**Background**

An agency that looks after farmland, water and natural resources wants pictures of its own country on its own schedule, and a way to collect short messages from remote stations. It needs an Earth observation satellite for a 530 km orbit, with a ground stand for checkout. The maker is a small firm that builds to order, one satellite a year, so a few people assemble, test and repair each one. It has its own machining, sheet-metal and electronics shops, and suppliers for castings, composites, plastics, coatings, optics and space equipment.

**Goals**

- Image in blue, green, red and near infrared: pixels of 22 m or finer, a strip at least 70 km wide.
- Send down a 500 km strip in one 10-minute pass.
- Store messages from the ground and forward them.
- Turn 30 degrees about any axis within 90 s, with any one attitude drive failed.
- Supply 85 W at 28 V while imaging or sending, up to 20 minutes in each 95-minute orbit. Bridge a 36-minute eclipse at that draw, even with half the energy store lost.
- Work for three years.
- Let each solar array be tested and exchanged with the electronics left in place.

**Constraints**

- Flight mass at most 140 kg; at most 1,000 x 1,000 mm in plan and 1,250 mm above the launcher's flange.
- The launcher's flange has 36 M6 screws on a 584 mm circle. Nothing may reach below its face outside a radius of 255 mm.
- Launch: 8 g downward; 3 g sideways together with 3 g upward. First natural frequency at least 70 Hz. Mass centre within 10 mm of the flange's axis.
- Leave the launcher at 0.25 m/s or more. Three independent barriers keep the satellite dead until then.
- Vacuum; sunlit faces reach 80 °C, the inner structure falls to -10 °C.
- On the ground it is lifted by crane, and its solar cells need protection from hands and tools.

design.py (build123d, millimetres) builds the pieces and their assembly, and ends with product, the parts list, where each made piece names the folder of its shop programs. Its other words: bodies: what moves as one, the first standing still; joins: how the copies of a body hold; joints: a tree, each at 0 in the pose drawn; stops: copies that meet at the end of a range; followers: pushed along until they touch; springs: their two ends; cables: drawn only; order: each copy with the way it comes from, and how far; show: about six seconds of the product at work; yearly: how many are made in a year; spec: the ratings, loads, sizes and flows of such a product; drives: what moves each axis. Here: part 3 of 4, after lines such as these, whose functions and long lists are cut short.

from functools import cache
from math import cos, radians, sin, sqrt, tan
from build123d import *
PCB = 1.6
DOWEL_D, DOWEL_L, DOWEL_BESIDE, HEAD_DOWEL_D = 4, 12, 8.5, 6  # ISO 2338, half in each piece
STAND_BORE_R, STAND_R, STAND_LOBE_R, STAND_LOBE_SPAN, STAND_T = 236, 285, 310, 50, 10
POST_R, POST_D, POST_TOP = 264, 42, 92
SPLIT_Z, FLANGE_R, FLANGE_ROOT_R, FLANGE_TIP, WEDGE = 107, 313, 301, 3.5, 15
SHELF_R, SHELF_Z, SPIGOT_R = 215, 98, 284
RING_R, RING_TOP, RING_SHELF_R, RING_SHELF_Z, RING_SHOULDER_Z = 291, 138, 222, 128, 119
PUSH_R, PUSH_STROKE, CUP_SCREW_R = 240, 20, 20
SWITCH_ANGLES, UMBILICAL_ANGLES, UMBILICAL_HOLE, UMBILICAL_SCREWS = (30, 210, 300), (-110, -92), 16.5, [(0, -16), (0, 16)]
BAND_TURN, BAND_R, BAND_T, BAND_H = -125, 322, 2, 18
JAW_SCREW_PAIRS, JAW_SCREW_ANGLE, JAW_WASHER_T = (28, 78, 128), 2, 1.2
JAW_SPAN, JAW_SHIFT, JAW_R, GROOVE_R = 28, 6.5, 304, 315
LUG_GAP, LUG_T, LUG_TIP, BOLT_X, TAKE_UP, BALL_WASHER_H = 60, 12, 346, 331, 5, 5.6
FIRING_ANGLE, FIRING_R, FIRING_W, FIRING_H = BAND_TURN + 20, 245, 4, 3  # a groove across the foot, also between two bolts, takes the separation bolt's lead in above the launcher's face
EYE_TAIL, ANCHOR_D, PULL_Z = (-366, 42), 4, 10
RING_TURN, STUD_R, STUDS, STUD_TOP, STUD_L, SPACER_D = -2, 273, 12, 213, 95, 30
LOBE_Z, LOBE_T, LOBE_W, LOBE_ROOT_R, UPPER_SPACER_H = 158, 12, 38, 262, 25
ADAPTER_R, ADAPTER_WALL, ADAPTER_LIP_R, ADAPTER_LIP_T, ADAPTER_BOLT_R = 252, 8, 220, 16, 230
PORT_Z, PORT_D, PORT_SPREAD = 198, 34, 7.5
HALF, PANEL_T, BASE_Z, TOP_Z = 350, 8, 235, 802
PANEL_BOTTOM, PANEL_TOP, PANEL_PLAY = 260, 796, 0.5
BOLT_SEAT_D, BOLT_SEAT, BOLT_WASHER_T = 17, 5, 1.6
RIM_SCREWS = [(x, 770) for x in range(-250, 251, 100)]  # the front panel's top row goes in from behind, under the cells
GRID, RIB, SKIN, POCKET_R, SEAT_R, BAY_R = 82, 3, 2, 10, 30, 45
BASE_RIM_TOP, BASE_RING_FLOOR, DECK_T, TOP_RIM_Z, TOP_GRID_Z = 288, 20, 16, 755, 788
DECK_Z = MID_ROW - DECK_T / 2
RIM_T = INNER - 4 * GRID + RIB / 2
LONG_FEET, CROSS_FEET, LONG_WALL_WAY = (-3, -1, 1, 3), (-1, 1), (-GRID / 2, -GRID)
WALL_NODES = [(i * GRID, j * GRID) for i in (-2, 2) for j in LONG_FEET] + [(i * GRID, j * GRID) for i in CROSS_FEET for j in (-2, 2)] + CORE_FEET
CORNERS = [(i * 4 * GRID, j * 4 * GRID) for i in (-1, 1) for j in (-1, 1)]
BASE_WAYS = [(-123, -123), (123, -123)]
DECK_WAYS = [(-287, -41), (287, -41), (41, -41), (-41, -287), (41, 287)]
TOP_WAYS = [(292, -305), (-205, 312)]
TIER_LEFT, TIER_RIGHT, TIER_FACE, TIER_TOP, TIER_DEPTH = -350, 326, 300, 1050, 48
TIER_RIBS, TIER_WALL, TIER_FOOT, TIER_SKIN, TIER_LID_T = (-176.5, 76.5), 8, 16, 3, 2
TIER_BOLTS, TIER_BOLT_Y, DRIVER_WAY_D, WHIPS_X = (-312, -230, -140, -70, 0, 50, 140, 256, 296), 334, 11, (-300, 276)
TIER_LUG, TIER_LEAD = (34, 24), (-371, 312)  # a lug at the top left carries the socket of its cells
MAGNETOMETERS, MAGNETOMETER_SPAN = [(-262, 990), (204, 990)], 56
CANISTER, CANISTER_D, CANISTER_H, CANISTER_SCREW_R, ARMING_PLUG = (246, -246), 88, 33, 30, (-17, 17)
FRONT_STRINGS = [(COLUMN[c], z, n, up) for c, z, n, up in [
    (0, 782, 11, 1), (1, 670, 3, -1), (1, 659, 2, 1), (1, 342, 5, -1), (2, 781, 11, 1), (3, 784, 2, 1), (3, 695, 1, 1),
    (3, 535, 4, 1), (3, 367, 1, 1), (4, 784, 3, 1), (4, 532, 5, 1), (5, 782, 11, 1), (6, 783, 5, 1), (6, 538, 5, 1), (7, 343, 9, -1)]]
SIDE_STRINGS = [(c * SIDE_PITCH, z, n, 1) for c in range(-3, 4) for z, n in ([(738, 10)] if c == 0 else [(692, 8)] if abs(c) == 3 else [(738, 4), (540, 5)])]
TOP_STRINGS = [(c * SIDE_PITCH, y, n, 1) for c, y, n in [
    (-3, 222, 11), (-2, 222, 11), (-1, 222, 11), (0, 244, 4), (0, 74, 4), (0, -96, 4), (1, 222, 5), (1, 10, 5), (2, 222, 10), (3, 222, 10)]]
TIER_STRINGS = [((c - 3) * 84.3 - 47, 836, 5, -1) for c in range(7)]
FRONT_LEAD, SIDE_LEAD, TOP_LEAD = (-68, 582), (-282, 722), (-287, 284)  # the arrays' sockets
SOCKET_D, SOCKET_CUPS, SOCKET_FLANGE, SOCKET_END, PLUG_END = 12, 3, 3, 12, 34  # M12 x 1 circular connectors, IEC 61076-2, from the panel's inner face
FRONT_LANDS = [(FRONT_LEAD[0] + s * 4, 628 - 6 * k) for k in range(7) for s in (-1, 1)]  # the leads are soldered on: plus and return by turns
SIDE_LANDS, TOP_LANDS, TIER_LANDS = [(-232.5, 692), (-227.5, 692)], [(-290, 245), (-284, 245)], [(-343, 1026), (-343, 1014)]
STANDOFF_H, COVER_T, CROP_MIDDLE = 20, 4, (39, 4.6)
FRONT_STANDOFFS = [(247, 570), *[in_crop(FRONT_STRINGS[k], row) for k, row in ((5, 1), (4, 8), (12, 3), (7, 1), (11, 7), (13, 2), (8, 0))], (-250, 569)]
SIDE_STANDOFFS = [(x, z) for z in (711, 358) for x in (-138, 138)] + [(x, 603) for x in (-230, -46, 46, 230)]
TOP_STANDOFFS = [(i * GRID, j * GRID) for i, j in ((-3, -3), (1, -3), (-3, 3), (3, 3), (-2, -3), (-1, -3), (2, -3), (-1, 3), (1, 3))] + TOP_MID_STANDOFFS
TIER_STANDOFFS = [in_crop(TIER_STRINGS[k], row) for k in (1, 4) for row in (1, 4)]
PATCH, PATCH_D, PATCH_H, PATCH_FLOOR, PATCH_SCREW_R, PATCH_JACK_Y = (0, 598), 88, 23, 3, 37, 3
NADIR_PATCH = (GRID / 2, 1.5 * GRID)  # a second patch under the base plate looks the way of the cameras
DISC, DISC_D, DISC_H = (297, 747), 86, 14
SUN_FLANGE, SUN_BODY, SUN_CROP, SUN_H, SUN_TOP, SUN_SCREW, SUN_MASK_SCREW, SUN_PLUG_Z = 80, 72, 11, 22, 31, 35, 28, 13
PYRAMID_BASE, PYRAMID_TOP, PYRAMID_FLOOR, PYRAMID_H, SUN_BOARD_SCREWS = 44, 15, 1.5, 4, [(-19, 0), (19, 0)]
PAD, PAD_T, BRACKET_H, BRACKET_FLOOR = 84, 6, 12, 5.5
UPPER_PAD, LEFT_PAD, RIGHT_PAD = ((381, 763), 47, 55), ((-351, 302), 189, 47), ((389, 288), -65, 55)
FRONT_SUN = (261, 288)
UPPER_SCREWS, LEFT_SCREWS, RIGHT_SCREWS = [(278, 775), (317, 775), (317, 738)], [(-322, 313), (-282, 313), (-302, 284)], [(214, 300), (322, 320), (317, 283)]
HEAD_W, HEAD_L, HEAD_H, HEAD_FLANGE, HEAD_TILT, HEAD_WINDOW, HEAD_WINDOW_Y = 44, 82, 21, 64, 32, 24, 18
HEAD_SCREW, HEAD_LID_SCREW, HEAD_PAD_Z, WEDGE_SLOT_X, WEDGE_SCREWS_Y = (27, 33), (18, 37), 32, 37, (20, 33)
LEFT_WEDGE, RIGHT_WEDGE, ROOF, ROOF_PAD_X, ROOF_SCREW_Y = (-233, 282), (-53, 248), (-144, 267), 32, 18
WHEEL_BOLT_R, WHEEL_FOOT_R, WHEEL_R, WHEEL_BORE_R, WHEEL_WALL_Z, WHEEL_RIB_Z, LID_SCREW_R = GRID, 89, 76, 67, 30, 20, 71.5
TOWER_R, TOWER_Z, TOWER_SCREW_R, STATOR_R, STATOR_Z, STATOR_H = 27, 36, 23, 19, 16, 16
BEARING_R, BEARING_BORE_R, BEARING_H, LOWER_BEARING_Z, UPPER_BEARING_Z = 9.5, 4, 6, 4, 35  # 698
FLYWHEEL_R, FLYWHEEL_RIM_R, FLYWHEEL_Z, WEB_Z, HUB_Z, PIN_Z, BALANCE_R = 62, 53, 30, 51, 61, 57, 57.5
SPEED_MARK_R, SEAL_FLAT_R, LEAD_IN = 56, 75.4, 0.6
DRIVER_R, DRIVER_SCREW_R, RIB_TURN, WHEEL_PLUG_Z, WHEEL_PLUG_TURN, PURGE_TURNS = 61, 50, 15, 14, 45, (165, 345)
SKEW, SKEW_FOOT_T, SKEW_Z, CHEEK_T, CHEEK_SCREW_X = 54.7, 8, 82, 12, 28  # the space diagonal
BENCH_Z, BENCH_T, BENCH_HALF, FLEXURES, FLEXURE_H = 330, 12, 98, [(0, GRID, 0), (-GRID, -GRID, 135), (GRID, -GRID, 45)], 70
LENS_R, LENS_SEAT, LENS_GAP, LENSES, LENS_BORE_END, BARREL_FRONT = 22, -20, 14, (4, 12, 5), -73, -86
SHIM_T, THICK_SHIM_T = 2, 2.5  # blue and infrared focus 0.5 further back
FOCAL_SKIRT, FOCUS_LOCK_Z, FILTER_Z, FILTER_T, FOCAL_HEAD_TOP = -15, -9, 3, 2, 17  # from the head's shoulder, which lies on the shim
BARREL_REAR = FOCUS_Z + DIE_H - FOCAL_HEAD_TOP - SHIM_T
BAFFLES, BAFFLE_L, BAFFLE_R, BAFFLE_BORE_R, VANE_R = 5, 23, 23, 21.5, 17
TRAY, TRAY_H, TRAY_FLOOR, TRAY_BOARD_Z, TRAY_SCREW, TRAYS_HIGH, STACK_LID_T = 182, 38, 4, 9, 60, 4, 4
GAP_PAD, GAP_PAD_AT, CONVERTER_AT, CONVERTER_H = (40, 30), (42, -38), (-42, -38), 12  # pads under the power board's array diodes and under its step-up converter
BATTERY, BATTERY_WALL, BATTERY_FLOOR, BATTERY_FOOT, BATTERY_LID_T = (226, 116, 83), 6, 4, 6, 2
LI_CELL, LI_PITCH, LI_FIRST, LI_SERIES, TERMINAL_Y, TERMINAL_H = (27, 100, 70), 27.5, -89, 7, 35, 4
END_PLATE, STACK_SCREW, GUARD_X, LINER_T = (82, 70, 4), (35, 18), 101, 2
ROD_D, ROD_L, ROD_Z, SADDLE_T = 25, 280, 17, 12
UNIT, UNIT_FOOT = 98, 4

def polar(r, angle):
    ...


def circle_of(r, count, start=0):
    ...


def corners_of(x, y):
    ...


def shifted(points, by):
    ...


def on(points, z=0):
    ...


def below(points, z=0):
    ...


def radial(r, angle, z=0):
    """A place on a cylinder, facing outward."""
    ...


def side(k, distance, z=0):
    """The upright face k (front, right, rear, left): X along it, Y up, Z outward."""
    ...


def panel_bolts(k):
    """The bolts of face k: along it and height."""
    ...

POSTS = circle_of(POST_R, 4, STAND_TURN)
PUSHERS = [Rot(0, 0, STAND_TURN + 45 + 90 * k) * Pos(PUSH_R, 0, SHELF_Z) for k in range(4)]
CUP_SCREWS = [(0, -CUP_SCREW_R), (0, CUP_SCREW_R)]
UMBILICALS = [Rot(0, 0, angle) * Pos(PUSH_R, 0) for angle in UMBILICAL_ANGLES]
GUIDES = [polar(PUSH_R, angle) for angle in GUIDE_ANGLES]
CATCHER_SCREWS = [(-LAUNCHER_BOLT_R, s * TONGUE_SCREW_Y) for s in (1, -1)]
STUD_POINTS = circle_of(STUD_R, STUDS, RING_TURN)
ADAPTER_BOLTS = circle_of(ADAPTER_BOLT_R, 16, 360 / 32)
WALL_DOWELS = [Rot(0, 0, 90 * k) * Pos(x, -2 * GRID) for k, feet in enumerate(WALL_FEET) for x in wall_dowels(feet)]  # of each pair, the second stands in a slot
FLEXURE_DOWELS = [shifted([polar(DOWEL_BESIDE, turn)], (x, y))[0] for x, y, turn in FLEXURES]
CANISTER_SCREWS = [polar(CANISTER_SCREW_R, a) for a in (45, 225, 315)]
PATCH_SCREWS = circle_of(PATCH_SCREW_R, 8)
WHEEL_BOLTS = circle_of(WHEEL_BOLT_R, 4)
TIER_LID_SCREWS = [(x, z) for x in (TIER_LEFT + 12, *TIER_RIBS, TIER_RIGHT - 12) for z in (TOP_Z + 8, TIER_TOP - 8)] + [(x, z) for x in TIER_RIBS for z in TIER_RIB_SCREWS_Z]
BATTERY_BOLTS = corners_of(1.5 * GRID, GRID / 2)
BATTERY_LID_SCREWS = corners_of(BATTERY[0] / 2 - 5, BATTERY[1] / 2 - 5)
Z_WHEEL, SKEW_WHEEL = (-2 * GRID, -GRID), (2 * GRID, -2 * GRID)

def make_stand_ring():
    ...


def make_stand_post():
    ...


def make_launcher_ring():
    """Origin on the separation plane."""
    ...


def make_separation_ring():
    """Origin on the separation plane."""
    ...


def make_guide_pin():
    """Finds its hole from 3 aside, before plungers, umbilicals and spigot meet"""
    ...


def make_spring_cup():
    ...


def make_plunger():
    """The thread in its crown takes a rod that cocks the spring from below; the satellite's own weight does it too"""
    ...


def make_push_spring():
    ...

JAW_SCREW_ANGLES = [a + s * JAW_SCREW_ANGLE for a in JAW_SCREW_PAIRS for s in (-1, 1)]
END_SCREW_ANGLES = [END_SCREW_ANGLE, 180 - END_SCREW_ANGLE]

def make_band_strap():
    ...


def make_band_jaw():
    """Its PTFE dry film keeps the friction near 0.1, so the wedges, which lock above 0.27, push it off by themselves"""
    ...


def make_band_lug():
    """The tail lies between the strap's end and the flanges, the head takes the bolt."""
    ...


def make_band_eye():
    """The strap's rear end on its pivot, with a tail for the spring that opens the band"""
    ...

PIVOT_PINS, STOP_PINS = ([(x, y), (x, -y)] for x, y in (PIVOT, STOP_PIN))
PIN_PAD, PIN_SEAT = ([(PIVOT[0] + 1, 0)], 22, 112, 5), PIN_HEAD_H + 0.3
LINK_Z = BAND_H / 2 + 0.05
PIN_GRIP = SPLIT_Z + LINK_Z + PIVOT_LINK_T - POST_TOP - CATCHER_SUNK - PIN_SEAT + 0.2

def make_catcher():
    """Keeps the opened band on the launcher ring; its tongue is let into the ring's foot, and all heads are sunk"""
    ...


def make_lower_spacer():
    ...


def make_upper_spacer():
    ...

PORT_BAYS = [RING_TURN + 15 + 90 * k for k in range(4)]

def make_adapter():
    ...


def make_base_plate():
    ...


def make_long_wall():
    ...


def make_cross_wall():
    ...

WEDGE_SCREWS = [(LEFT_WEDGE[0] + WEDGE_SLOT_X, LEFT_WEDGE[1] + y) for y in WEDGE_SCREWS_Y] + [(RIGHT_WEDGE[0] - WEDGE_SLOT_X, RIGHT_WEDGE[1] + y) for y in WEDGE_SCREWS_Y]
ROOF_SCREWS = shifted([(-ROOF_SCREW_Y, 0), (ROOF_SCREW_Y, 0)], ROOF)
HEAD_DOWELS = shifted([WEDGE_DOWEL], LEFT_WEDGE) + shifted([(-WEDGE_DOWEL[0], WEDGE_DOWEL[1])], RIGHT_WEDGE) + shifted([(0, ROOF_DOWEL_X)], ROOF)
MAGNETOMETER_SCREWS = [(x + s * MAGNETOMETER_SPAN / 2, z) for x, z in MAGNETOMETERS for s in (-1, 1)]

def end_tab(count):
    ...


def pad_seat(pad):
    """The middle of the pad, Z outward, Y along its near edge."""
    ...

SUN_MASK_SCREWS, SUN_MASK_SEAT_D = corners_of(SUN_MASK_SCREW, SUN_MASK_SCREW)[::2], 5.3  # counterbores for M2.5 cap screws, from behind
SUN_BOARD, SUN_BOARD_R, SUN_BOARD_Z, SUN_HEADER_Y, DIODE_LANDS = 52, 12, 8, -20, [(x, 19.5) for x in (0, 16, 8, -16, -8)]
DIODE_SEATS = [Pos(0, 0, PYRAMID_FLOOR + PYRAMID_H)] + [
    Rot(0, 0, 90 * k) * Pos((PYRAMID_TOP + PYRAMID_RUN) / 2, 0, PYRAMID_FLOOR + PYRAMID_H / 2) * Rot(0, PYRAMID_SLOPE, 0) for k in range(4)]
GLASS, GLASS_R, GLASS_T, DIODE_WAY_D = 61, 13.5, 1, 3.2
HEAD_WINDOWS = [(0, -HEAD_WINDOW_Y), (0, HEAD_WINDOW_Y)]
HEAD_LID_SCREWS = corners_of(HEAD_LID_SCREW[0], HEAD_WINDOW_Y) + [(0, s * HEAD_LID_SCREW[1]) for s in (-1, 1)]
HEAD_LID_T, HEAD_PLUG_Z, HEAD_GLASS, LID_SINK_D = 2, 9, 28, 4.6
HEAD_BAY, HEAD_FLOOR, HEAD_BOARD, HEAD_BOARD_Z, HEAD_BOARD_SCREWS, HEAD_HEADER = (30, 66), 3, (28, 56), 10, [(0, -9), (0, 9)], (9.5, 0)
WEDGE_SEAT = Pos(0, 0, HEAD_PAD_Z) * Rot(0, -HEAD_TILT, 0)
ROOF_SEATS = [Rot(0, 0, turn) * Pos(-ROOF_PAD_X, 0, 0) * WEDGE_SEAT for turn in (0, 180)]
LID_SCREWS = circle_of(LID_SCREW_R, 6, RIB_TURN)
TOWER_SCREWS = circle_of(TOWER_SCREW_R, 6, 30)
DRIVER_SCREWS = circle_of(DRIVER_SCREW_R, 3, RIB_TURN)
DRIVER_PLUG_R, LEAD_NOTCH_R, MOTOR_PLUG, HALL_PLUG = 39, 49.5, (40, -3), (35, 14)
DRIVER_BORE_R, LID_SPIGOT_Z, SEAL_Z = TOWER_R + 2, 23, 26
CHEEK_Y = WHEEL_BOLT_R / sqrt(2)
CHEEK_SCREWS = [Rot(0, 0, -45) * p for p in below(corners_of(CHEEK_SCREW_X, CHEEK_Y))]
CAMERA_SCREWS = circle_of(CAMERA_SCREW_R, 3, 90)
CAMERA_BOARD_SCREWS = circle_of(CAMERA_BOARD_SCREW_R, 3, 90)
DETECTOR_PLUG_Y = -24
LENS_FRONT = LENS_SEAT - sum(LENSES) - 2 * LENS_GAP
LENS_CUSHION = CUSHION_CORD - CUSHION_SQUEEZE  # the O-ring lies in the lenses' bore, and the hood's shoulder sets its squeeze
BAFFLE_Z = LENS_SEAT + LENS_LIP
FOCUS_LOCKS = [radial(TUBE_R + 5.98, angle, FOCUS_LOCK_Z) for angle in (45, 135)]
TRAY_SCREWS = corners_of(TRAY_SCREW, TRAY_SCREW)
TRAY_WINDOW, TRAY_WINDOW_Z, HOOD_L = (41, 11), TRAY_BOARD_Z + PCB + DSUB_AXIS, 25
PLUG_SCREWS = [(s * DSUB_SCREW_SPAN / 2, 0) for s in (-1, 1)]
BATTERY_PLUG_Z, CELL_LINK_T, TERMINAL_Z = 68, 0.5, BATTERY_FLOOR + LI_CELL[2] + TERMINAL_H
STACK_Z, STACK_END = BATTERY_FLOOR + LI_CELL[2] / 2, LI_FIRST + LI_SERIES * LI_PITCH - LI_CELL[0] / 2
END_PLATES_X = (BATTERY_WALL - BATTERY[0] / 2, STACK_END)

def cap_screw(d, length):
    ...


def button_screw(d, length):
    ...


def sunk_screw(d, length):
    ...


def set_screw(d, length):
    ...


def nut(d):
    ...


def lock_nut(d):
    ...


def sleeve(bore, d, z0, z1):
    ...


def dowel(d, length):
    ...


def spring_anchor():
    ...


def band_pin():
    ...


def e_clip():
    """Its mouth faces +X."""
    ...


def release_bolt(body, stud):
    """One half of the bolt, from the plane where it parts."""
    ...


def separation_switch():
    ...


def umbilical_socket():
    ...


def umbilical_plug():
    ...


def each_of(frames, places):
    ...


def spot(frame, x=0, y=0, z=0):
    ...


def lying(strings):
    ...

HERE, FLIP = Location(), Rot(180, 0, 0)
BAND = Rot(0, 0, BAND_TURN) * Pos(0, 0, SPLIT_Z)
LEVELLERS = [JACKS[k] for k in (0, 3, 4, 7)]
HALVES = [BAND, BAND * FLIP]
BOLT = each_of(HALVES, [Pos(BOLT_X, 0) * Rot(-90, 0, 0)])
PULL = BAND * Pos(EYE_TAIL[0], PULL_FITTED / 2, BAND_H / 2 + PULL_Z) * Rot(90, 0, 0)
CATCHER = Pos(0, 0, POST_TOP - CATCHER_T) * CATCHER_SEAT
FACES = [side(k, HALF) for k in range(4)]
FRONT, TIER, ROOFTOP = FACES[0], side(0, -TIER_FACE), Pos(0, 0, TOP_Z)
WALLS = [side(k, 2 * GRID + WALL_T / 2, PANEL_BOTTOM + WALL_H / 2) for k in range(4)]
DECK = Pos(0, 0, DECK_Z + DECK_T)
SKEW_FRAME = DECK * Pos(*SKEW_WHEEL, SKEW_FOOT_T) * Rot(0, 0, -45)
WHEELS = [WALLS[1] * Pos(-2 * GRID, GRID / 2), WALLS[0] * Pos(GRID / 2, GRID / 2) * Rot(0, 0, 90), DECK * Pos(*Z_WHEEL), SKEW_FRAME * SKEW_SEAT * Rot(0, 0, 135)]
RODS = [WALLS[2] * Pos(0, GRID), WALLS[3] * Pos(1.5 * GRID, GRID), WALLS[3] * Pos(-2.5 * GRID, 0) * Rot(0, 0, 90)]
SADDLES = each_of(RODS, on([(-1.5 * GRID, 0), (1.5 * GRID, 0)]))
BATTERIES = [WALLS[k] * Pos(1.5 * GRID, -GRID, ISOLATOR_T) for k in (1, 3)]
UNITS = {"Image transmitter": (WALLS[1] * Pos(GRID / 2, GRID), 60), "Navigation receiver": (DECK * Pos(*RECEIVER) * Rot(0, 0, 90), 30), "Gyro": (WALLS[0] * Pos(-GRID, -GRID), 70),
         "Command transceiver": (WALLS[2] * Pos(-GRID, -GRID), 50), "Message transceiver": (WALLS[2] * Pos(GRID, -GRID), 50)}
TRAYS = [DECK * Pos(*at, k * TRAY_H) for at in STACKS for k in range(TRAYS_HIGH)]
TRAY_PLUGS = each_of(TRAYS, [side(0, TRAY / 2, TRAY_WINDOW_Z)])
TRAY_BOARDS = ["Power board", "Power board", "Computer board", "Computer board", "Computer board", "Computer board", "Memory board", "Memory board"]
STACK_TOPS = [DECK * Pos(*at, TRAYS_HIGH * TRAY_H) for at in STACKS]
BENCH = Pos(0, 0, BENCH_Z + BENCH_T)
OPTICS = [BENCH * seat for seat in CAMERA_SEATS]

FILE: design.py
SHIMS = ["Thick focus shim-1", "Focus shim-1", "Focus shim-2", "Thick focus shim-2"]  # blue, green, red, infrared
FOCAL_PLANES = [camera * Pos(0, 0, BARREL_REAR + t) for camera, t in zip(OPTICS, (THICK_SHIM_T, SHIM_T, SHIM_T, THICK_SHIM_T))]
PATCHES = [FRONT * Pos(*PATCH), Pos(*NADIR_PATCH, BASE_Z) * FLIP]
LENS_Z = [LENS_SEAT - sum(LENSES[: k + 1]) - k * LENS_GAP for k in range(3)]
SUNS = [FRONT * pad_seat(LEFT_PAD) * Rot(0, 0, 180), FRONT * Pos(*FRONT_SUN, BRACKET_FLOOR), FRONT * pad_seat(RIGHT_PAD), FRONT * pad_seat(UPPER_PAD) * Rot(0, 0, 180)]
WEDGES, ROOF_FRAME = [FRONT * Pos(*LEFT_WEDGE), FRONT * Pos(*RIGHT_WEDGE) * Rot(0, 0, 180)], FRONT * Pos(*ROOF) * Rot(0, 0, 90)
HEADS = [WEDGES[0] * WEDGE_SEAT, WEDGES[1] * WEDGE_SEAT * Rot(0, 0, 180), ROOF_FRAME * ROOF_SEATS[0] * Rot(0, 0, 180), ROOF_FRAME * ROOF_SEATS[1] * Rot(0, 0, 180)]
ARRAYS = [(FRONT, FRONT_STRINGS, FRONT_STANDOFFS, 3), *[(face, SIDE_STRINGS, SIDE_STANDOFFS, 4) for face in FACES[1:]], (ROOFTOP, TOP_STRINGS, TOP_STANDOFFS, 4), (TIER, TIER_STRINGS, TIER_STANDOFFS, 4)]
STRINGS = [(k, count, frame * place) for k, (frame, strings, _, _) in enumerate(ARRAYS) for count, place in lying(strings)]
ARRAY_SOCKETS = [*[frame * Pos(*lead, -PANEL_T) * FLIP for (frame, *_), lead in zip(ARRAYS, (FRONT_LEAD, *[SIDE_LEAD] * 3, TOP_LEAD))], Pos(*TIER_LEAD, TIER_TOP - PANEL_T) * FLIP]
STRING_LENGTHS = sorted({count for _, count, _ in STRINGS})
COVER_Z = PCB + STANDOFF_H
LINKS = [Pos(LI_FIRST + (k + 0.5) * LI_PITCH, TERMINAL_Y * (-1) ** k, TERMINAL_Z) for k in range(LI_SERIES - 1)]
TERMINALS = [(LI_FIRST + k * LI_PITCH, s * TERMINAL_Y) for k in range(LI_SERIES) for s in (-1, 1)]
END_LUGS = [Pos(*TERMINALS[0], TERMINAL_Z) * Rot(0, 0, 90), Pos(*TERMINALS[-1], TERMINAL_Z)]
FILTERS = [band + " filter" for band in ("Blue", "Green", "Red", "Infrared")]

AT = {
    "Stand ring": [HERE],
    "Stand post": on(POSTS, STAND_T),
    "Stand screw": below(POSTS, 0.1),
    "Levelling screw": on(LEVELLERS, 25),
    "Levelling washer": on(LEVELLERS, STAND_T),
    "Levelling nut": on(LEVELLERS, STAND_T + 1.6),
    "Launcher ring": [Pos(0, 0, SPLIT_Z)],
    "Post screw": on(POSTS, SHELF_Z),
    "Push spring": PUSHERS,
    "Plunger": PUSHERS,
    "Spring cup": PUSHERS,
    "Cup screw": each_of(PUSHERS, on(CUP_SCREWS, 4)),
    "Umbilical socket": each_of(UMBILICALS, [Pos(0, 0, SHELF_Z)]),

    "Socket screw": each_of(UMBILICALS, on(UMBILICAL_SCREWS, SHELF_Z + 3)),
    "Guide pin": on(GUIDES, SHELF_Z),
    "Guide washer": below(GUIDES, POST_TOP),
    "Guide nut": below(GUIDES, POST_TOP - 1.6),
    "Catcher": [CATCHER],
    "Catcher screw": each_of([CATCHER], below(CATCHER_SCREWS, 0.1)),
    "Stop pin": each_of([CATCHER], below(STOP_PINS, PIN_SEAT)),
    "Pivot link": [BAND * Pos(0, 0, LINK_Z)],
    "Pivot pin": each_of([CATCHER], below(PIVOT_PINS, PIN_SEAT)),
    "Pin clip": [CATCHER * p * Rot(0, 0, turn) for p, turn in zip(on(PIVOT_PINS + STOP_PINS, PIN_SEAT + PIN_GRIP), (0, 0, -90, 90))],
    "Band strap": HALVES,
    "Band jaw": each_of(HALVES, [Rot(0, 0, a + JAW_SHIFT) for a in JAW_SCREW_PAIRS]),
    "Jaw washer": each_of(HALVES, [radial(BAND_R + BAND_T, a) for a in JAW_SCREW_ANGLES]),
    "Jaw screw": each_of(HALVES, [radial(BAND_R + BAND_T + JAW_WASHER_T, a) for a in JAW_SCREW_ANGLES]),
    "Band lug": HALVES,
    "Band eye": HALVES,
    "End screw": each_of(HALVES, [radial(BAND_R + BAND_T, a) for a in END_SCREW_ANGLES]),
    "Bolt cartridge": BOLT[:1],
    "Bolt stub": BOLT[1:],
    "Band washer": each_of(BOLT, [Pos(0, 0, LUG_GAP / 2 + LUG_T)]),
    "Band nut": each_of(BOLT, [Pos(0, 0, LUG_GAP / 2 + LUG_T + BALL_WASHER_H)]),
    "Spring anchor": each_of([BAND], on([(EYE_TAIL[0], s * EYE_TAIL[1]) for s in (1, -1)], BAND_H / 2)),
    "Pull spring": [PULL],
    "Separation ring": [Pos(0, 0, SPLIT_Z)],
    "Separation switch": on([polar(PUSH_R, a) for a in SWITCH_ANGLES], RING_TOP),
    "Umbilical plug": each_of(UMBILICALS, [Pos(0, 0, RING_TOP)]),
    "Umbilical screw": each_of(UMBILICALS, on(UMBILICAL_SCREWS, RING_TOP + 3)),
    "Ring nut": below(STUD_POINTS, RING_SHELF_Z),
    "Stud": on(STUD_POINTS, STUD_TOP),
    "Lower spacer": on(STUD_POINTS, RING_TOP),
    "Adapter": [Pos(0, 0, LOBE_Z)],
    "Upper spacer": on(STUD_POINTS, LOBE_Z + LOBE_T),
    "Stud nut": on(STUD_POINTS, LOBE_Z + LOBE_T + UPPER_SPACER_H),
    "Base plate": [Pos(0, 0, BASE_Z)],
    "Adapter screw": on(ADAPTER_BOLTS, BASE_Z + BASE_RING_FLOOR),
    "Base dowel": on(FLEXURE_DOWELS, PANEL_BOTTOM - DOWEL_L / 2),
    "Wall dowel": [p * Pos(0, 0, PANEL_BOTTOM - DOWEL_L / 2) for p in WALL_DOWELS],
    "Long wall": WALLS[1::2],
    "Cross wall": WALLS[::2],
    "Foot screw": below(WALL_NODES + [f[:2] for f in FLEXURES], BASE_Z),
    "Corner pillar": on(CORNERS, BASE_RIM_TOP),
    "Lower pillar screw": below(CORNERS, BASE_Z + 15),
    "Middle deck": [Pos(0, 0, DECK_Z)],
    "Deck screw": on(WALL_NODES, DECK_Z + DECK_T - 5.5),
    "Top deck": [Pos(0, 0, TOP_RIM_Z)],
    "Upper pillar screw": on(CORNERS, TOP_Z - 9),
    "Front panel": FACES[:1],
    "Side panel": FACES[1:],
    "Panel washer": [FACES[k] * p for k in range(4) for p in on(panel_bolts(k), -BOLT_SEAT)],
    "Panel screw": [FACES[k] * p for k in range(4) for p in on(panel_bolts(k), BOLT_WASHER_T - BOLT_SEAT)],
    "Rim screw": each_of([FRONT], below(RIM_SCREWS, -PANEL_T - RIM_T)),
    "Head dowel": each_of([FRONT], on(HEAD_DOWELS, -DOWEL_L / 2)),
    "Tier case": [TIER],
    "Tier screw": on([(x, TIER_BOLT_Y) for x in TIER_BOLTS], TOP_Z + TIER_FOOT),
    "Magnetometer": each_of([TIER], below(MAGNETOMETERS, -10)),
    "Magnetometer screw": each_of([TIER], below(MAGNETOMETER_SCREWS, -13)),
    "Tier lid": [TIER * Pos(0, 0, -TIER_DEPTH - TIER_LID_T)],
    "Tier lid screw": each_of([TIER], below(TIER_LID_SCREWS, -TIER_DEPTH - TIER_LID_T)),
    "Whip antenna": on([(x, TIER_FACE + TIER_DEPTH / 2) for x in WHIPS_X], TIER_TOP),
    "Canister": on([CANISTER], TOP_Z),
    "Canister screw": below(shifted(CANISTER_SCREWS, CANISTER), TOP_Z - SKIN),
    "Arming plug": on(shifted([ARMING_PLUG], CANISTER), TOP_Z + 8),
    "Front cell board": FACES[:1],
    "Side cell board": FACES[1:],
    "Top cell board": [ROOFTOP],
    "Tier cell board": [TIER],
    **{f"{kind} of {n}": [place for _, count, place in STRINGS if count == n] for n in STRING_LENGTHS for kind in ("Cells", "Tabs")},
    "End tab": [place * Pos(*end_tab(count)) for _, count, place in STRINGS],
    "Hex spacer": [frame * p for frame, _, standoffs, _ in ARRAYS for p in on(standoffs, PCB)],
    "Front cover": [FRONT * Pos(0, 0, COVER_Z)],
    "Side cover": [FACES[1] * Pos(0, 0, COVER_Z + COVER_T) * Rot(0, 180, 0), FACES[2] * Pos(0, 0, COVER_Z), FACES[3] * Pos(0, 0, COVER_Z)],
    "Top cover": [ROOFTOP * Pos(0, 0, COVER_Z)],
    "Tier cover": [TIER * Pos(0, 0, COVER_Z)],
    "Cover screw": [frame * p for frame, _, standoffs, screwed in ARRAYS for p in on(standoffs[:screwed], COVER_Z + COVER_T)],
    "Patch cup": PATCHES,
    "Patch board": each_of(PATCHES, [Pos(0, 0, PATCH_H - 2)]),
    "Patch screw": each_of(PATCHES, on(PATCH_SCREWS, PATCH_H - 2 + PCB)),
    "Disc antenna": [FACES[3] * Pos(*DISC)],
    "Upper bracket": FACES[:1],
    "Left bracket": FACES[:1],
    "Right bracket": FACES[:1],
    "Bracket screw": each_of([FRONT], on(UPPER_SCREWS + LEFT_SCREWS + RIGHT_SCREWS, BRACKET_FLOOR)),
    "Sun housing": SUNS,
    "Sun board": each_of(SUNS, [Pos(0, 0, SUN_BOARD_Z)]),
    "Sun board screw": each_of(SUNS, on(SUN_BOARD_SCREWS, SUN_BOARD_Z + PCB)),
    "Sun mask": each_of(SUNS, [Pos(0, 0, SUN_H)]),
    "Mask screw": each_of(SUNS, below(SUN_MASK_SCREWS, 6)),
    "Photodiode": each_of(SUNS, [Pos(0, 0, SUN_H) * seat for seat in DIODE_SEATS]),
    "Diode sleeve": each_of(SUNS, below([tuple(seat.position)[:2] for seat in DIODE_SEATS[1:]], SUN_H)),
    "Centre sleeve": each_of(SUNS, below([(0, 0)], SUN_H)),
    "Sun glass": each_of(SUNS, [Pos(0, 0, SUN_TOP - GLASS_T)]),
    "Sun plug": each_of(SUNS, [side(0, SUN_BODY / 2, SUN_PLUG_Z)]),
    "Sun screw": each_of(SUNS, on(corners_of(SUN_SCREW, SUN_SCREW), 3)),
    "Head wedge": WEDGES,
    "Wedge screw": each_of([FRONT], on(WEDGE_SCREWS, 5)),
    "Head roof": [ROOF_FRAME],
    "Roof screw": each_of([FRONT], on(ROOF_SCREWS, 25)),
    "Head housing": HEADS,
    "Head board": each_of(HEADS, [Pos(0, 0, HEAD_BOARD_Z)]),
    "Head board screw": each_of(HEADS, on(HEAD_BOARD_SCREWS, HEAD_BOARD_Z + PCB)),
    "Head glass": each_of(HEADS, below(HEAD_WINDOWS, HEAD_H)),
    "Head lid": each_of(HEADS, [Pos(0, 0, HEAD_H)]),
    "Head lid screw": each_of(HEADS, on(HEAD_LID_SCREWS, HEAD_H + HEAD_LID_T - 0.05)),
    "Head plug": each_of(HEADS, [side(0, HEAD_L / 2, HEAD_PLUG_Z)]),
    "Head screw": each_of(HEADS, on(corners_of(*HEAD_SCREW), 3)),
    **{name: WHEELS for name in ("Wheel base", "Wheel stator", "Wheel rotor", "Wheel shaft", "Motor cover", "Spring seat", "Wave spring", "Preload ring", "Hub spacer", "Flywheel", "Wheel lid")},
    **{name: each_of(WHEELS, [Pos(0, 0, LOWER_BEARING_Z), Pos(0, 0, UPPER_BEARING_Z)]) for name in ("Bearing inner ring", "Bearing outer ring")},
    "Tower screw": each_of(WHEELS, on(TOWER_SCREWS, 40)),
    "Hub pin": each_of(WHEELS, [radial(-8, 0, PIN_Z)]),
    "Hub nut": each_of(WHEELS, [Pos(0, 0, HUB_Z)]),
    "Driver board": each_of(WHEELS, [Pos(0, 0, WHEEL_RIB_Z)]),
    "Driver screw": each_of(WHEELS, on(DRIVER_SCREWS, WHEEL_RIB_Z + PCB)),
    "Lid seal": each_of(WHEELS, [Pos(0, 0, SEAL_Z)]),
    "Lid screw": each_of(WHEELS, on(LID_SCREWS, 33)),
    "Wheel plug": each_of(WHEELS, [radial(SEAL_FLAT_R, WHEEL_PLUG_TURN, WHEEL_PLUG_Z)]),
    "Purge plug": each_of(WHEELS, [radial(SEAL_FLAT_R, a, WHEEL_PLUG_Z) for a in PURGE_TURNS]),
    "Wheel screw": each_of(WHEELS, on(WHEEL_BOLTS, 6)),
    "Skew foot": [DECK * Pos(*SKEW_WHEEL)],
    "Skew cheek": each_of([SKEW_FRAME], on([(0, -CHEEK_Y), (0, CHEEK_Y)])),
    "Cheek screw": each_of([DECK * Pos(*SKEW_WHEEL, 0.1)], CHEEK_SCREWS),
    "Skew foot screw": each_of([DECK * Pos(*SKEW_WHEEL)], on(corners_of(GRID, GRID), SKEW_FOOT_T)),
    "Bench flexure": [Pos(x, y, PANEL_BOTTOM) * Rot(0, 0, turn) for x, y, turn in FLEXURES],
    "Camera bench": [Pos(0, 0, BENCH_Z)],
    "Bench dowel": on(FLEXURE_DOWELS, BENCH_Z - DOWEL_L / 2),
    "Bench screw": each_of([BENCH], on([f[:2] for f in FLEXURES])),
    **{name: OPTICS for name in ("Camera barrel", "Camera hood")},
    "Baffle ring": each_of(OPTICS, [Pos(0, 0, BAFFLE_Z + k * BAFFLE_L) for k in range(BAFFLES)]),
    **{name: each_of(OPTICS, [Pos(0, 0, z)]) for name, z in zip(("Rear lens", "Middle lens", "Front lens"), LENS_Z)},
    "Lens spacer": each_of(OPTICS, [Pos(0, 0, z - LENS_GAP) for z in LENS_Z[:2]]),
    "Lens cushion": each_of(OPTICS, [Pos(0, 0, LENS_FRONT - LENS_CUSHION / 2)]),
    "Barrel screw": each_of(OPTICS, below(CAMERA_SCREWS, -BENCH_T)),
    "Focus shim": each_of(OPTICS[1:3], [Pos(0, 0, BARREL_REAR)]),
    "Thick focus shim": each_of(OPTICS[::3], [Pos(0, 0, BARREL_REAR)]),
    "Focal head": FOCAL_PLANES,
    "Focus screw": each_of(FOCAL_PLANES, FOCUS_LOCKS),
    **{name: [head * Pos(0, 0, FILTER_Z)] for name, head in zip(FILTERS, FOCAL_PLANES)},
    "Detector board": each_of(FOCAL_PLANES, [Pos(0, 0, FOCAL_HEAD_TOP + PCB) * Rot(0, 180, 0)]),
    "Detector screw": each_of(FOCAL_PLANES, on(CAMERA_BOARD_SCREWS, FOCAL_HEAD_TOP + PCB)),
    "Tray": TRAYS,
    **{name: [tray * Pos(0, 0, TRAY_BOARD_Z) for tray, kind in zip(TRAYS, TRAY_BOARDS) if kind == name] for name in TRAY_BOARDS},
    "Gap pad": each_of(TRAYS[:2], on([GAP_PAD_AT, CONVERTER_AT], TRAY_FLOOR)),
    "Bus converter": each_of(TRAYS[:2], on([CONVERTER_AT], TRAY_BOARD_Z + PCB)),
    "Tray screw": each_of(TRAYS, on(TRAY_SCREWS, TRAY_BOARD_Z + PCB)),
    "Tray plug": TRAY_PLUGS,
    "Plug screw": each_of(TRAY_PLUGS, on(PLUG_SCREWS, HOOD_L)),
    "Stack lid": STACK_TOPS,
    "Tie bolt": each_of(STACK_TOPS, on(corners_of(GRID, GRID), STACK_LID_T)),
    "Battery box": BATTERIES,
    "Lithium cell": each_of(BATTERIES, [Pos(LI_FIRST + k * LI_PITCH, 0, BATTERY_FLOOR) for k in range(LI_SERIES)]),
    "Cell spacer": each_of(BATTERIES, [side(1, STACK_END - k * LI_PITCH - (LI_PITCH - LI_CELL[0]), STACK_Z) for k in range(LI_SERIES, -1, -1)]),
    "End plate": each_of(BATTERIES, [side(1, x, STACK_Z) for x in END_PLATES_X]),
    "Stack screw": each_of(BATTERIES, [side(1, STACK_END + END_PLATE[2] + 20, STACK_Z) * p for p in on(corners_of(*STACK_SCREW))]),
    "Cell link": each_of(BATTERIES, LINKS),
    "Ring terminal": each_of(BATTERIES, END_LUGS),
    "Terminal screw": each_of(BATTERIES, on(TERMINALS, TERMINAL_Z + CELL_LINK_T)),
    "Battery guard": each_of(BATTERIES, [Pos(GUARD_X, 0, BATTERY_FLOOR)]),
    "Battery heater": each_of(BATTERIES, [side(2, BATTERY[1] / 2, 46)]),
    "Battery plug": each_of(BATTERIES, [side(1, BATTERY[0] / 2, BATTERY_PLUG_Z)]),
    "Battery lid": each_of(BATTERIES, [Pos(0, 0, BATTERY[2])]),
    "Lid liner": each_of(BATTERIES, below([(0, 0)], BATTERY[2])),
    "Battery lid screw": each_of(BATTERIES, on(BATTERY_LID_SCREWS, BATTERY[2] + BATTERY_LID_T)),
    "Battery isolator": each_of(BATTERIES, below(BATTERY_BOLTS)),
    "Battery screw": each_of(BATTERIES, on(BATTERY_BOLTS, BATTERY_FOOT)),
    "Torque rod": each_of(RODS, [radial(0, 0, ROD_Z)]),
    "Rod saddle": SADDLES,
    "Saddle screw": each_of(SADDLES, on([(0, -GRID / 2), (0, GRID / 2)], 6)),
    **{name: [place] for name, (place, _) in UNITS.items()},
    "Unit screw": each_of([place for place, _ in UNITS.values()], on(corners_of(GRID / 2, GRID / 2), UNIT_FOOT)),
    "Deck grommet": below(BASE_WAYS, BASE_Z) + on(DECK_WAYS, DECK_Z + DECK_T) + [WALLS[1] * Pos(*LONG_WALL_WAY)],
    "Top grommet": below(TOP_WAYS, TOP_Z - SKIN),
    "Patch grommet": each_of(PATCHES, below([(0, 0)], -PANEL_T)),
    "Array socket": ARRAY_SOCKETS,
    "Array plug": ARRAY_SOCKETS,
}


# ---------------------------------------------------------------- harness

# Rails
#   One 28 V bus in two halves, each fused at 6.3 A: a power board with its battery and three cell boards (1 to 2.5 A each, through blocking diodes).
#   A cross-tie, fused at 5 A at both ends, joins the halves, so that any lit face feeds all loads and both batteries.
#   A chain has 15 cells or more: 30.9 V at 80 C. A comparator that lives on array and battery, ahead of the inhibits, shunts the array at 28.9 V and frees it at 28.1.
#   Each array ends in a socket of its own. The array's 4 A pass two diodes side by side, whose 1.8 W go through vias and a gap pad into the tray.
#   Four inhibits lie in series between each battery and its bus: a pole of the arming plug, which carries the current, and three transistors, each released by one of the three separation switches
#   after 0.05 s, so that a bounce does nothing. No single fault in a switch, transistor or lead makes either half live; pulling the arming plug stops all drives.
#   Each power board has a step-up converter, which holds 28 V when the bus is lower and lets a higher one through. Behind it are six switched outlets fused at 2 A; six more give 5 V, fused at 0.375 A, from a converter apart from its controller's. Each tray makes its own 3.3 V.
#   Outlets of tray 1: wheel x, wheel z, tray 3, tray 5, tray 7, heater. Of tray 2: wheel y, spare wheel, tray 4, tray 6, tray 8, heater.
#   5 V outlets of tray 1: four sun sensors, two cameras. Of tray 2: four heads, two cameras.
# Trays, from the bottom of the left stack: 1 and 2 power, 3 attitude sensing, 4 attitude control, 5 command, 6 messages, 7 and 8 image memory. CAN joins 3 to 8, in their supply leads and the cross-tie.
#   The bus ends in trays 7 and 8, whose boards each have its 120 ohm; the other four hang on it by short stubs.
#   Wheels: an outlet each (1.2 A at peak) and tray 4's RS-485 go to each driver board, which has the motor's phases, Hall sensors and speed sensors.
#   Torque rods: 28 V and RS-485 from tray 4. Sun sensors, heads, magnetometers and gyro: supply and RS-485 from tray 3.
#   Cameras: 5 V and an RS-485 pair each (11.6 Mbit/s at 17 Mbaud) from trays 7 and 8, which take turns on the image transmitter's pair. Transceivers and navigation receiver: trays 5 and 6.
#   Each battery's protection board has a lead to every cell link, and its heater is fed through its cable. The separation bolt is fired from the ground side's umbilical socket.
# The lacing between the leads, and the silicone that stakes them on their lands and pots them in their grommets, are left out
WHITE, SENSOR_LEAD, THICK_LEAD = "#ecebe6 rubber", 5, 7
TIES = {SENSOR_LEAD: [], THICK_LEAD: []}


def cable(d, *corners, bend=4, ties=(), bodies=None):
    """Straight runs between corners, joined by bends that begin up to that many diameters before each; ties lists the ends of runs and bends that carry a tie."""
    points = [Vector(*corner) for corner in corners]
    runs = [b - a for a, b in zip(points, points[1:])]
    room = [run.length / (2 - (k in (0, len(runs) - 1))) - 0.5 for k, run in enumerate(runs)]
    through = [(points[0], runs[0])]
    for k, (before, after) in enumerate(zip(runs, runs[1:])):
        reach = min(bend * d, room[k], room[k + 1])
        through += [(points[k + 1] - reach * before.normalized(), before), (points[k + 1] + reach * after.normalized(), after)]
    through.append((points[-1], runs[-1]))
    for k in ties:
        TIES[d].append(Location(Plane(through[k][0], z_dir=through[k][1])))
    bodies = bodies or ["satellite"]
    return {"d": d, "finish": WHITE, "through": [[bodies[min(k, len(bodies) - 1)], [round(v, 2) for v in p], [round(v, 4) for v in run.normalized()]] for k, (p, run) in enumerate(through)]}


def run_of(frame, *points):
    return [spot(frame, *p) for p in points]


def out_of(plug, height, free=20):
    return run_of(plug, (0, 0, height), (0, 0, height + free))


def to_tray(k, slot, start):
    """From a place over the deck: to the tray's height, along the aisle in front of the stacks and into its plug, where leads lie in two rows of seven."""
    x, y, z = spot(TRAY_PLUGS[k], 5.5 * (slot % 7 - 3), 7 * (slot // 7 - 0.5), HOOD_L)
    aisle = y - 24 - 2 * (slot % 7)
    return [(start[0], start[1], z), *([(start[0], aisle, z)] if abs(start[1] - aisle) > 30 else []), (x, aisle, z), (x, y, z)]


def lane(way_at, k):
    """Leads pass a way side by side: one in the middle and two rings round it."""
    return shifted([(0, 0), *circle_of(7.5, 6), *circle_of(15, 12, 15)], way_at)[k]


def up_the_middle(base_way, k, deck_lane, tray, slot):
    """From under the base plate, past the camera bench and through the middle deck."""
    below_at, above_at = lane(BASE_WAYS[base_way], k), lane(DECK_WAYS[2], deck_lane)
    return [(*below_at, PORT_Z), (*below_at, 490 + 2 * deck_lane), (*above_at, 490 + 2 * deck_lane), *to_tray(tray, slot, above_at)]


def through_port(angle, rise=0):
    return [(*polar(r, angle), PORT_Z + rise) for r in (ADAPTER_R + 36, ADAPTER_R - 26)]


def up_a_bay(deck_way, k, z, tray, slot):
    at = lane(DECK_WAYS[deck_way], k)
    return [(*at, z), *to_tray(tray, slot, at)]


def socket_of(name, y=0):
    place, height = UNITS[name]
    return run_of(place, (y, 0, height + 6), (y, 0, height + 30))


def to_socket(k, lands, *over):
    """An array's two short leads: from their lands, under the clear cover, to its socket's cups."""
    frame, cups = ARRAYS[k][0], -PANEL_T - SOCKET_CUPS
    return [cable(2, *run_of(frame, (*land, PCB + 1), *[(x + side_by, y, z) for x, y, z in over]), *run_of(ARRAY_SOCKETS[k], (side_by, 0, cups - 11), (side_by, 0, cups)))
            for land, side_by in zip(lands, (-1.2, 1.2))]


def service_loop(k, across, up):
    """From a panel's plug, with the slack that lets the panel stand 150 off."""
    return run_of(ARRAY_SOCKETS[k], (0, 0, PLUG_END), (0, 0, PLUG_END + 22), (across, 0, PLUG_END + 22), (across, -up, PLUG_END + 22), (0, -up, PLUG_END))


def in_tier(x, z, k):
    """Down inside the tier, through the notches in its ribs and its foot."""
    at, y = shifted(circle_of(3.5, 4), TOP_WAYS[1])[k], TIER_FACE + TIER_DEPTH / 2
    return [(x, y, z), (x, y, 950), (x, y + 14, 903 + 4.5 * k), (at[0], y + 14, 903 + 4.5 * k), (*at, 860), (*at, 750 - 5 * k)]


LEFT_PORT, FRONT_PORT, RIGHT_PORT = PORT_BAYS[3] - 60, PORT_BAYS[3] - PORT_SPREAD, PORT_BAYS[0] - 60
SUN_OUT, HEAD_OUT = [out_of(p, 9, 26) for p in AT["Sun plug"]], [out_of(p, 9, 26) for p in AT["Head plug"]]
SOFT = {"bend": 9}
SENSOR_CABLES = [
    cable(THICK_LEAD, *SUN_OUT[0], (-335, -338, 183), (-268, -330, 180), *through_port(LEFT_PORT, -6), *up_the_middle(0, 0, 0, 2, 0), ties=(5,), **SOFT),
    cable(SENSOR_LEAD, SUN_OUT[1][0], (261, -368, 190), (296, -365, 164), (340, -355, 176), (362, -340, 212), (320, -305, 224), *through_port(RIGHT_PORT, 6), *up_the_middle(1, 1, 7, 2, 1), ties=(2, 4, 6, 8, 10, 11), **SOFT),
    cable(SENSOR_LEAD, *SUN_OUT[2], (350, -325, 186), (388, -322, 162), (394, -312, 207), (290, -287, 206), *through_port(RIGHT_PORT, -4), *up_the_middle(1, 4, 8, 2, 2), ties=(2, 4, 6, 8, 9, 10), **SOFT),
    cable(SENSOR_LEAD, *SUN_OUT[3], (316, -316, 840), (*TOP_WAYS[0], 822), (*TOP_WAYS[0], 765), *to_tray(2, 3, (300, -100)), **SOFT),
    cable(SENSOR_LEAD, HEAD_OUT[0][0], (-239, -392, 186), (-228, -320, 186), *through_port(LEFT_PORT, 1), *up_the_middle(0, 7, 9, 2, 4), **SOFT),
    cable(SENSOR_LEAD, HEAD_OUT[1][0], (-47, -392, 172), (-10, -345, 180), *through_port(FRONT_PORT, -5), *up_the_middle(1, 13, 10, 2, 5), **SOFT),
    cable(SENSOR_LEAD, HEAD_OUT[2][0], (-214, -392, 222), (-218, -340, 206), *through_port(LEFT_PORT, 8), *up_the_middle(0, 10, 11, 2, 6), **SOFT),
    cable(SENSOR_LEAD, HEAD_OUT[3][0], (-45, -400, 303), (-8, -400, 292), (-8, -392, 235), (10, -345, 205), *through_port(FRONT_PORT, 5), *up_the_middle(1, 16, 12, 2, 7), ties=(2, 4), **SOFT),
    *[cable(3, *in_tier(x, z - 15, k), (*lane((0, 300), k + 1), 750 - 5 * k), *to_tray(2, 8 + k, lane((0, 300), k + 1))) for k, (x, z) in enumerate(MAGNETOMETERS)],
    cable(4, *socket_of("Gyro"), *up_a_bay(3, 1, 360, 2, 10)),
    *[cable(4, *run_of(head, *[(0, DETECTOR_PLUG_Y, FOCAL_HEAD_TOP + z) for z in (5.2, 66 + 5 * k)]), (*lane(DECK_WAYS[2], 3 + k), spot(head, z=FOCAL_HEAD_TOP + 66 + 5 * k)[2]),
            *to_tray(6 + k // 2, k % 2, lane(DECK_WAYS[2], 3 + k))) for k, head in enumerate(FOCAL_PLANES)],
]
WHEEL_OUT = [out_of(p, 12, 24) for p in AT["Wheel plug"]]

ROD_ENDS = [run_of(rod, (s * ROD_L / 2, 0, ROD_Z), (s * (ROD_L / 2 + 16), 0, ROD_Z + 8), (s * (ROD_L / 2 + 16), 0, ROD_Z + 50)) for rod, s in zip(RODS, (-1, -1, -1))]
DRIVE_CABLES = [
    cable(5, *WHEEL_OUT[0], *up_a_bay(1, 1, 526, 3, 0)),
    cable(5, *WHEEL_OUT[1], *up_a_bay(3, 4, 526, 3, 1)),
    cable(5, *WHEEL_OUT[2], *to_tray(3, 2, WHEEL_OUT[2][1])),
    cable(5, *WHEEL_OUT[3], (60, -70, 758), *to_tray(3, 3, (20, -70))),
    cable(3, *ROD_ENDS[0], *up_a_bay(4, 1, 500, 3, 4)),
    cable(3, *ROD_ENDS[1], *up_a_bay(0, 1, 500, 3, 5)),
    cable(3, *ROD_ENDS[2], *up_a_bay(0, 2, 330, 3, 6)),
    *[cable(1.3, *run_of(wheel, *[(*polar(r, WHEEL_PLUG_TURN), z) for r, z in ((66, WHEEL_PLUG_Z), (LEAD_NOTCH_R, WHEEL_PLUG_Z), (LEAD_NOTCH_R, 40), (DRIVER_PLUG_R, 40), (DRIVER_PLUG_R, 27.3))])) for wheel in WHEELS],
    *[cable(1.3, *run_of(wheel, (STATOR_R, y, 29), (31, y, 29), (31, y, 42), (*plug, 42), (*plug, top))) for wheel in WHEELS for y, plug, top in ((-1.5, MOTOR_PLUG, 27.3), (1.5, HALL_PLUG, 25.2))],
]
BATTERY_OUT = [out_of(p, 16, 30) for p in AT["Battery plug"]]
POWER_CABLES = [
    cable(6, *BATTERY_OUT[0], (295, 282, 345), *up_a_bay(1, 3, 400, 1, 0)),
    cable(6, *BATTERY_OUT[1], (-295, -282, 345), *up_a_bay(0, 4, 400, 0, 0)),
    *[lead for k, lands in enumerate((FRONT_LANDS, *[SIDE_LANDS] * 3, TOP_LANDS)) for lead in to_socket(k, lands)], *to_socket(5, TIER_LANDS, (TIER_LEAD[0], TIER_TOP + 14, 8)),
    *[cable(4, *service_loop(k, *loop), *to_tray(*way_on)) for k, loop, *way_on in ((0, (-110, 60), 0, 1, (-20, -262)), (1, (110, -60), 1, 1, (308, -282)), (2, (110, -60), 1, 2, (282, 200)), (3, (110, -60), 0, 2, (-308, 282)))],
    cable(4, *out_of(ARRAY_SOCKETS[4], PLUG_END, 24), *to_tray(1, 3, (-280, 200))),
    # The left panel carries the tier's lead: it ends in a plug under the tier's lug, and takes two of the four pins of the panel's own socket
    *[cable(SENSOR_LEAD, *run_of(ARRAY_SOCKETS[5], *[(2.5 * s, 0, PLUG_END + z) for z in (0, 24)]), *[(-371 + 4 * s, 294 - 3 * s, z) for z in (900, 830)], (-379 + 4 * s, 290 - 3 * s, 770),
            *run_of(FACES[3], *[(SIDE_LEAD[0] + 2.5 * s, SIDE_LEAD[1] - 1.5, z) for z in (18, SOCKET_CUPS)]), ties=(4, 6, 8) if s > 0 else ()) for s in (1, -1)],
    cable(4, *to_tray(0, 8, (0, 0))[:-3:-1], *to_tray(1, 8, (0, 0))[-2:]),  # the cross-tie
    *[cable(4, *out_of(AT["Arming plug"][0] * FLIP * Pos(4 * k - 2, 0), 8, 35 + 8 * k), *to_tray(k, 3 + 3 * k, (290 + 8 * k, -120))) for k in range(2)],
    *[cable(3, *out_of(switch, 16, 44), *up_the_middle(k, 2, 13 + k, k, 4)) for k, switch in zip((1, 0), AT["Separation switch"])],
    *[cable(3, *out_of(switch * Pos(*polar(3.5, SWITCH_ANGLES[0] + 90)), 16, 44), *up_the_middle(k, 3, 17 + k, 1 - k, 7)) for k, switch in zip((1, 0), AT["Separation switch"])],
    *[cable(3, *out_of(AT["Separation switch"][2] * Pos(-3.5 * k, 0), 16, 26), (*lane(BASE_WAYS[1], 7 + k), 180), *up_the_middle(1, 7 + k, 1 + k, k, 9)[1:]) for k in range(2)],
    *[cable(5, *out_of(plug, 10, 36), *up_the_middle(k, 5 + 11 * (1 - k), 15 + k, k, 5)) for k, plug in enumerate(AT["Umbilical plug"])],
    *[cable(4, *to_tray(k % 2, 10 + k // 2, (0, 0))[:-3:-1], *to_tray(k, 13, (0, 0))[-2:]) for k in range(2, 8)],
    cable(4, *to_tray(0, 10, (0, 0))[:-3:-1], *to_tray(3, 10, (0, 0))[-2:]),
    *[cable(1, *run_of(box, (x, s * 30, 79), (x, s * (4 + k // 2 * 2), 79), (GUARD_X, s * (4 + k // 2 * 2), 79), (GUARD_X, s * (4 + k // 2 * 2), 54)))
      for box in BATTERIES for k in range(LI_SERIES - 1) for x, s in [(LINKS[k].position.X, (-1) ** k)]],
    *[cable(2.5, *run_of(box, *path)) for box in BATTERIES for path in (
        [(LI_FIRST, 14 - TERMINAL_Y, 76.5), (LI_FIRST, -12.5, 76.5), (GUARD_X, -12.5, 76.5), (GUARD_X, -12.5, 54)], [(90, TERMINAL_Y, 76.5), (GUARD_X, TERMINAL_Y, 76.5), (GUARD_X, 24, 54)],
        [(98, 0, 54), (98, 0, BATTERY_PLUG_Z), (107, 0, BATTERY_PLUG_Z)], [(90, 59.5, 46), (150, 59.5, 60), (150, 6, BATTERY_PLUG_Z), (129, 6, BATTERY_PLUG_Z)])],
]
RADIO_CABLES = [
    *[cable(4, *socket_of("Image transmitter", 8 * k - 12), *up_a_bay(1, 5 + k, 515 + 6 * k, 6 + k, 2)) for k in range(2)],
    cable(4, *socket_of("Navigation receiver", -8), (0, -213, 629), *to_tray(4, 0, (0, -213))),
    cable(4, *socket_of("Command transceiver", -8), *up_a_bay(4, 3, 380, 4, 1)),
    cable(4, *socket_of("Message transceiver", -8), *up_a_bay(4, 5, 380, 5, 0)),
    cable(3, *run_of(PATCHES[0], (0, PATCH_JACK_Y, 19.2), (0, PATCH_JACK_Y, -300)), (*lane(DECK_WAYS[1], 14), 601), (*lane(DECK_WAYS[1], 14), 520), *socket_of("Image transmitter", 4)[::-1]),
    cable(3, *run_of(PATCHES[1], (0, PATCH_JACK_Y, 19.2), (0, PATCH_JACK_Y, -60)), (135, 120, 310), *run_of(WALLS[1], (*LONG_WALL_WAY, -35), (*LONG_WALL_WAY, 110)), *socket_of("Image transmitter", 12)[::-1]),
    # With its service loop the left panel stands 150 off while the antenna is plugged
    cable(3, *out_of(AT["Disc antenna"][0] * FLIP, 14, 46), (-290, -130, 747), (-290, -130, 629), *socket_of("Navigation receiver", 8)[::-1]),
    *[cable(3, *in_tier(x, TIER_TOP - TIER_FOOT, 2 + k), (*lane(DECK_WAYS[4], 8 + 3 * k), 740 - 5 * k), (*lane(DECK_WAYS[4], 8 + 3 * k), 400), *socket_of(name, 8)[::-1])
      for k, (x, name) in enumerate(zip(WHIPS_X, ("Message transceiver", "Command transceiver")))],
]
SENSOR_WIRES = [
    *[cable(0.9, *run_of(sun, (0, -30, SUN_PLUG_Z), (0, -27.5, 19), (0, SUN_HEADER_Y, 20), (0, SUN_HEADER_Y, 13.2))) for sun in SUNS],
    *[cable(1, *run_of(sun, seat.position + (0, 0, SUN_H), (*tuple(seat.position)[:2], 18), (*land, 17), (*land, SUN_BOARD_Z + PCB))) for sun in SUNS for seat, land in zip(DIODE_SEATS, DIODE_LANDS)],
    *[cable(0.9, *run_of(head, (0, -35, HEAD_PLUG_Z), (0, -31, HEAD_PLUG_Z), (13, -31, 18.5), (13, -10, 18.5), (*HEAD_HEADER, 19), (*HEAD_HEADER, HEAD_BOARD_Z + 5.2))) for head in HEADS],
]
SOCKETS = [out_of(socket * FLIP, 14, 20) for socket in AT["Umbilical socket"]]
GROUND_RUNS = [[(-108, -185, 6), (-100, -120, 6)], [(-50, -190, 6), (-45, -120, 6)], [(-18, -185, 6), (-15, -120, 6)], [(-40, -200, 30), (-64, -160, 6), (-70, -120, 6)]]
GROUND_CABLES = [
    *[cable(5, *SOCKETS[k // 2], *run, bodies=["stand"], **SOFT) for k, run in enumerate(GROUND_RUNS)],
    # The firing lead: under the band to its groove, and below the launcher's face only inside a radius of 255
    cable(2, *run_of(BOLT[0], (0, 5.5, 15), (0, SPLIT_Z - POST_TOP - FIRING_H / 2, 15)), *[(*polar(r, FIRING_ANGLE), POST_TOP + FIRING_H / 2) for r in (FLANGE_R + 2, FIRING_R + 3)],
          (-60, -224, 40), (*SOCKETS[0][0][:2], 40), SOCKETS[0][0], bodies=["right band", "right band", "right band", "stand"]),
]
CABLES = SENSOR_CABLES + DRIVE_CABLES + POWER_CABLES + RADIO_CABLES + SENSOR_WIRES + GROUND_CABLES
AT["Cable tie"], AT["Thick cable tie"] = TIES[SENSOR_LEAD], TIES[THICK_LEAD]
AT["Ground plug"] = [Location(Plane(run[-1], z_dir=Vector(run[-1]) - Vector(run[-2]))) * Pos(0, 0, 8) for run in GROUND_RUNS]


def placed(name, piece):
    return [place * piece for place in AT[name]]


if __name__ == "__main__":
    assembly = Compound(children=[
        *placed("Stand ring", make_stand_ring()),  # Stand ring
        *placed("Stand post", make_stand_post()),  # Stand post
        *placed("Stand screw", sunk_screw(8, 25)),  # Stand screw
        *placed("Levelling screw", set_screw(8, 25)),  # Levelling screw
        *placed("Levelling washer", sleeve(8.4, 16, 0, 1.6)),  # Levelling washer
        *placed("Levelling nut", nut(8)),  # Levelling nut
        *placed("Launcher ring", make_launcher_ring()),  # Launcher ring
        *placed("Post screw", cap_screw(8, 20)),  # Post screw
        *placed("Push spring", make_push_spring()),  # Push spring
        *placed("Plunger", make_plunger()),  # Plunger
        *placed("Spring cup", make_spring_cup()),  # Spring cup
        *placed("Cup screw", cap_screw(4, 10)),  # Cup screw
        *placed("Umbilical socket", umbilical_socket()),  # Umbilical socket
        *placed("Socket screw", cap_screw(3, 8)),  # Socket screw
        *placed("Guide pin", make_guide_pin()),  # Guide pin
        *placed("Guide washer", sleeve(8.4, 16, 0, 1.6)),  # Guide washer
        *placed("Guide nut", nut(8)),  # Guide nut
        *placed("Catcher", make_catcher()),  # Catcher
        *placed("Catcher screw", sunk_screw(5, 12)),  # Catcher screw
        *placed("Stop pin", band_pin()),  # Stop pin
        *placed("Pivot pin", band_pin()),  # Pivot pin
        *placed("Pin clip", e_clip()),  # Pin clip
        *placed("Band strap", make_band_strap()),  # Band strap
        *placed("Band jaw", make_band_jaw()),  # Band jaw
        *placed("Jaw washer", sleeve(5.3, 15, 0, JAW_WASHER_T)),  # Jaw washer
        *placed("Jaw screw", button_screw(5, 10)),  # Jaw screw
        *placed("Band lug", make_band_lug()),  # Band lug
        *placed("Band eye", make_band_eye()),  # Band eye
        *placed("End screw", button_screw(6, 8)),  # End screw
        *placed("Bolt cartridge", release_bolt(LUG_GAP / 2, 58)),  # Bolt cartridge
        *placed("Bolt stub", release_bolt(LUG_GAP / 2 - TAKE_UP, 62)),  # Bolt stub
        *placed("Band washer", sleeve(8.4, 17, 0, BALL_WASHER_H)),  # Band washer
        *placed("Band nut", lock_nut(8)),  # Band nut
        *placed("Spring anchor", spring_anchor()),  # Spring anchor
        *placed("Separation ring", make_separation_ring()),  # Separation ring
        *placed("Separation switch", separation_switch()),  # Separation switch
        *placed("Umbilical plug", umbilical_plug()),  # Umbilical plug
        *placed("Umbilical screw", cap_screw(3, 10)),  # Umbilical screw
        *placed("Ring nut", nut(8)),  # Ring nut
        *placed("Stud", sleeve(0, 8, -STUD_L, 0)),  # Stud
        *placed("Lower spacer", make_lower_spacer()),  # Lower spacer
        *placed("Adapter", make_adapter()),  # Adapter
        *placed("Upper spacer", make_upper_spacer()),  # Upper spacer
        *placed("Stud nut", nut(8)),  # Stud nut
        *placed("Base plate", make_base_plate()),  # Base plate
        *placed("Adapter screw", cap_screw(6, 35)),  # Adapter screw
        *placed("Base dowel", dowel(DOWEL_D, DOWEL_L)),  # Base dowel
        *placed("Wall dowel", dowel(DOWEL_D, DOWEL_L)),  # Wall dowel
        *placed("Long wall", make_long_wall()),  # Long wall
        *placed("Cross wall", make_cross_wall()),  # Cross wall
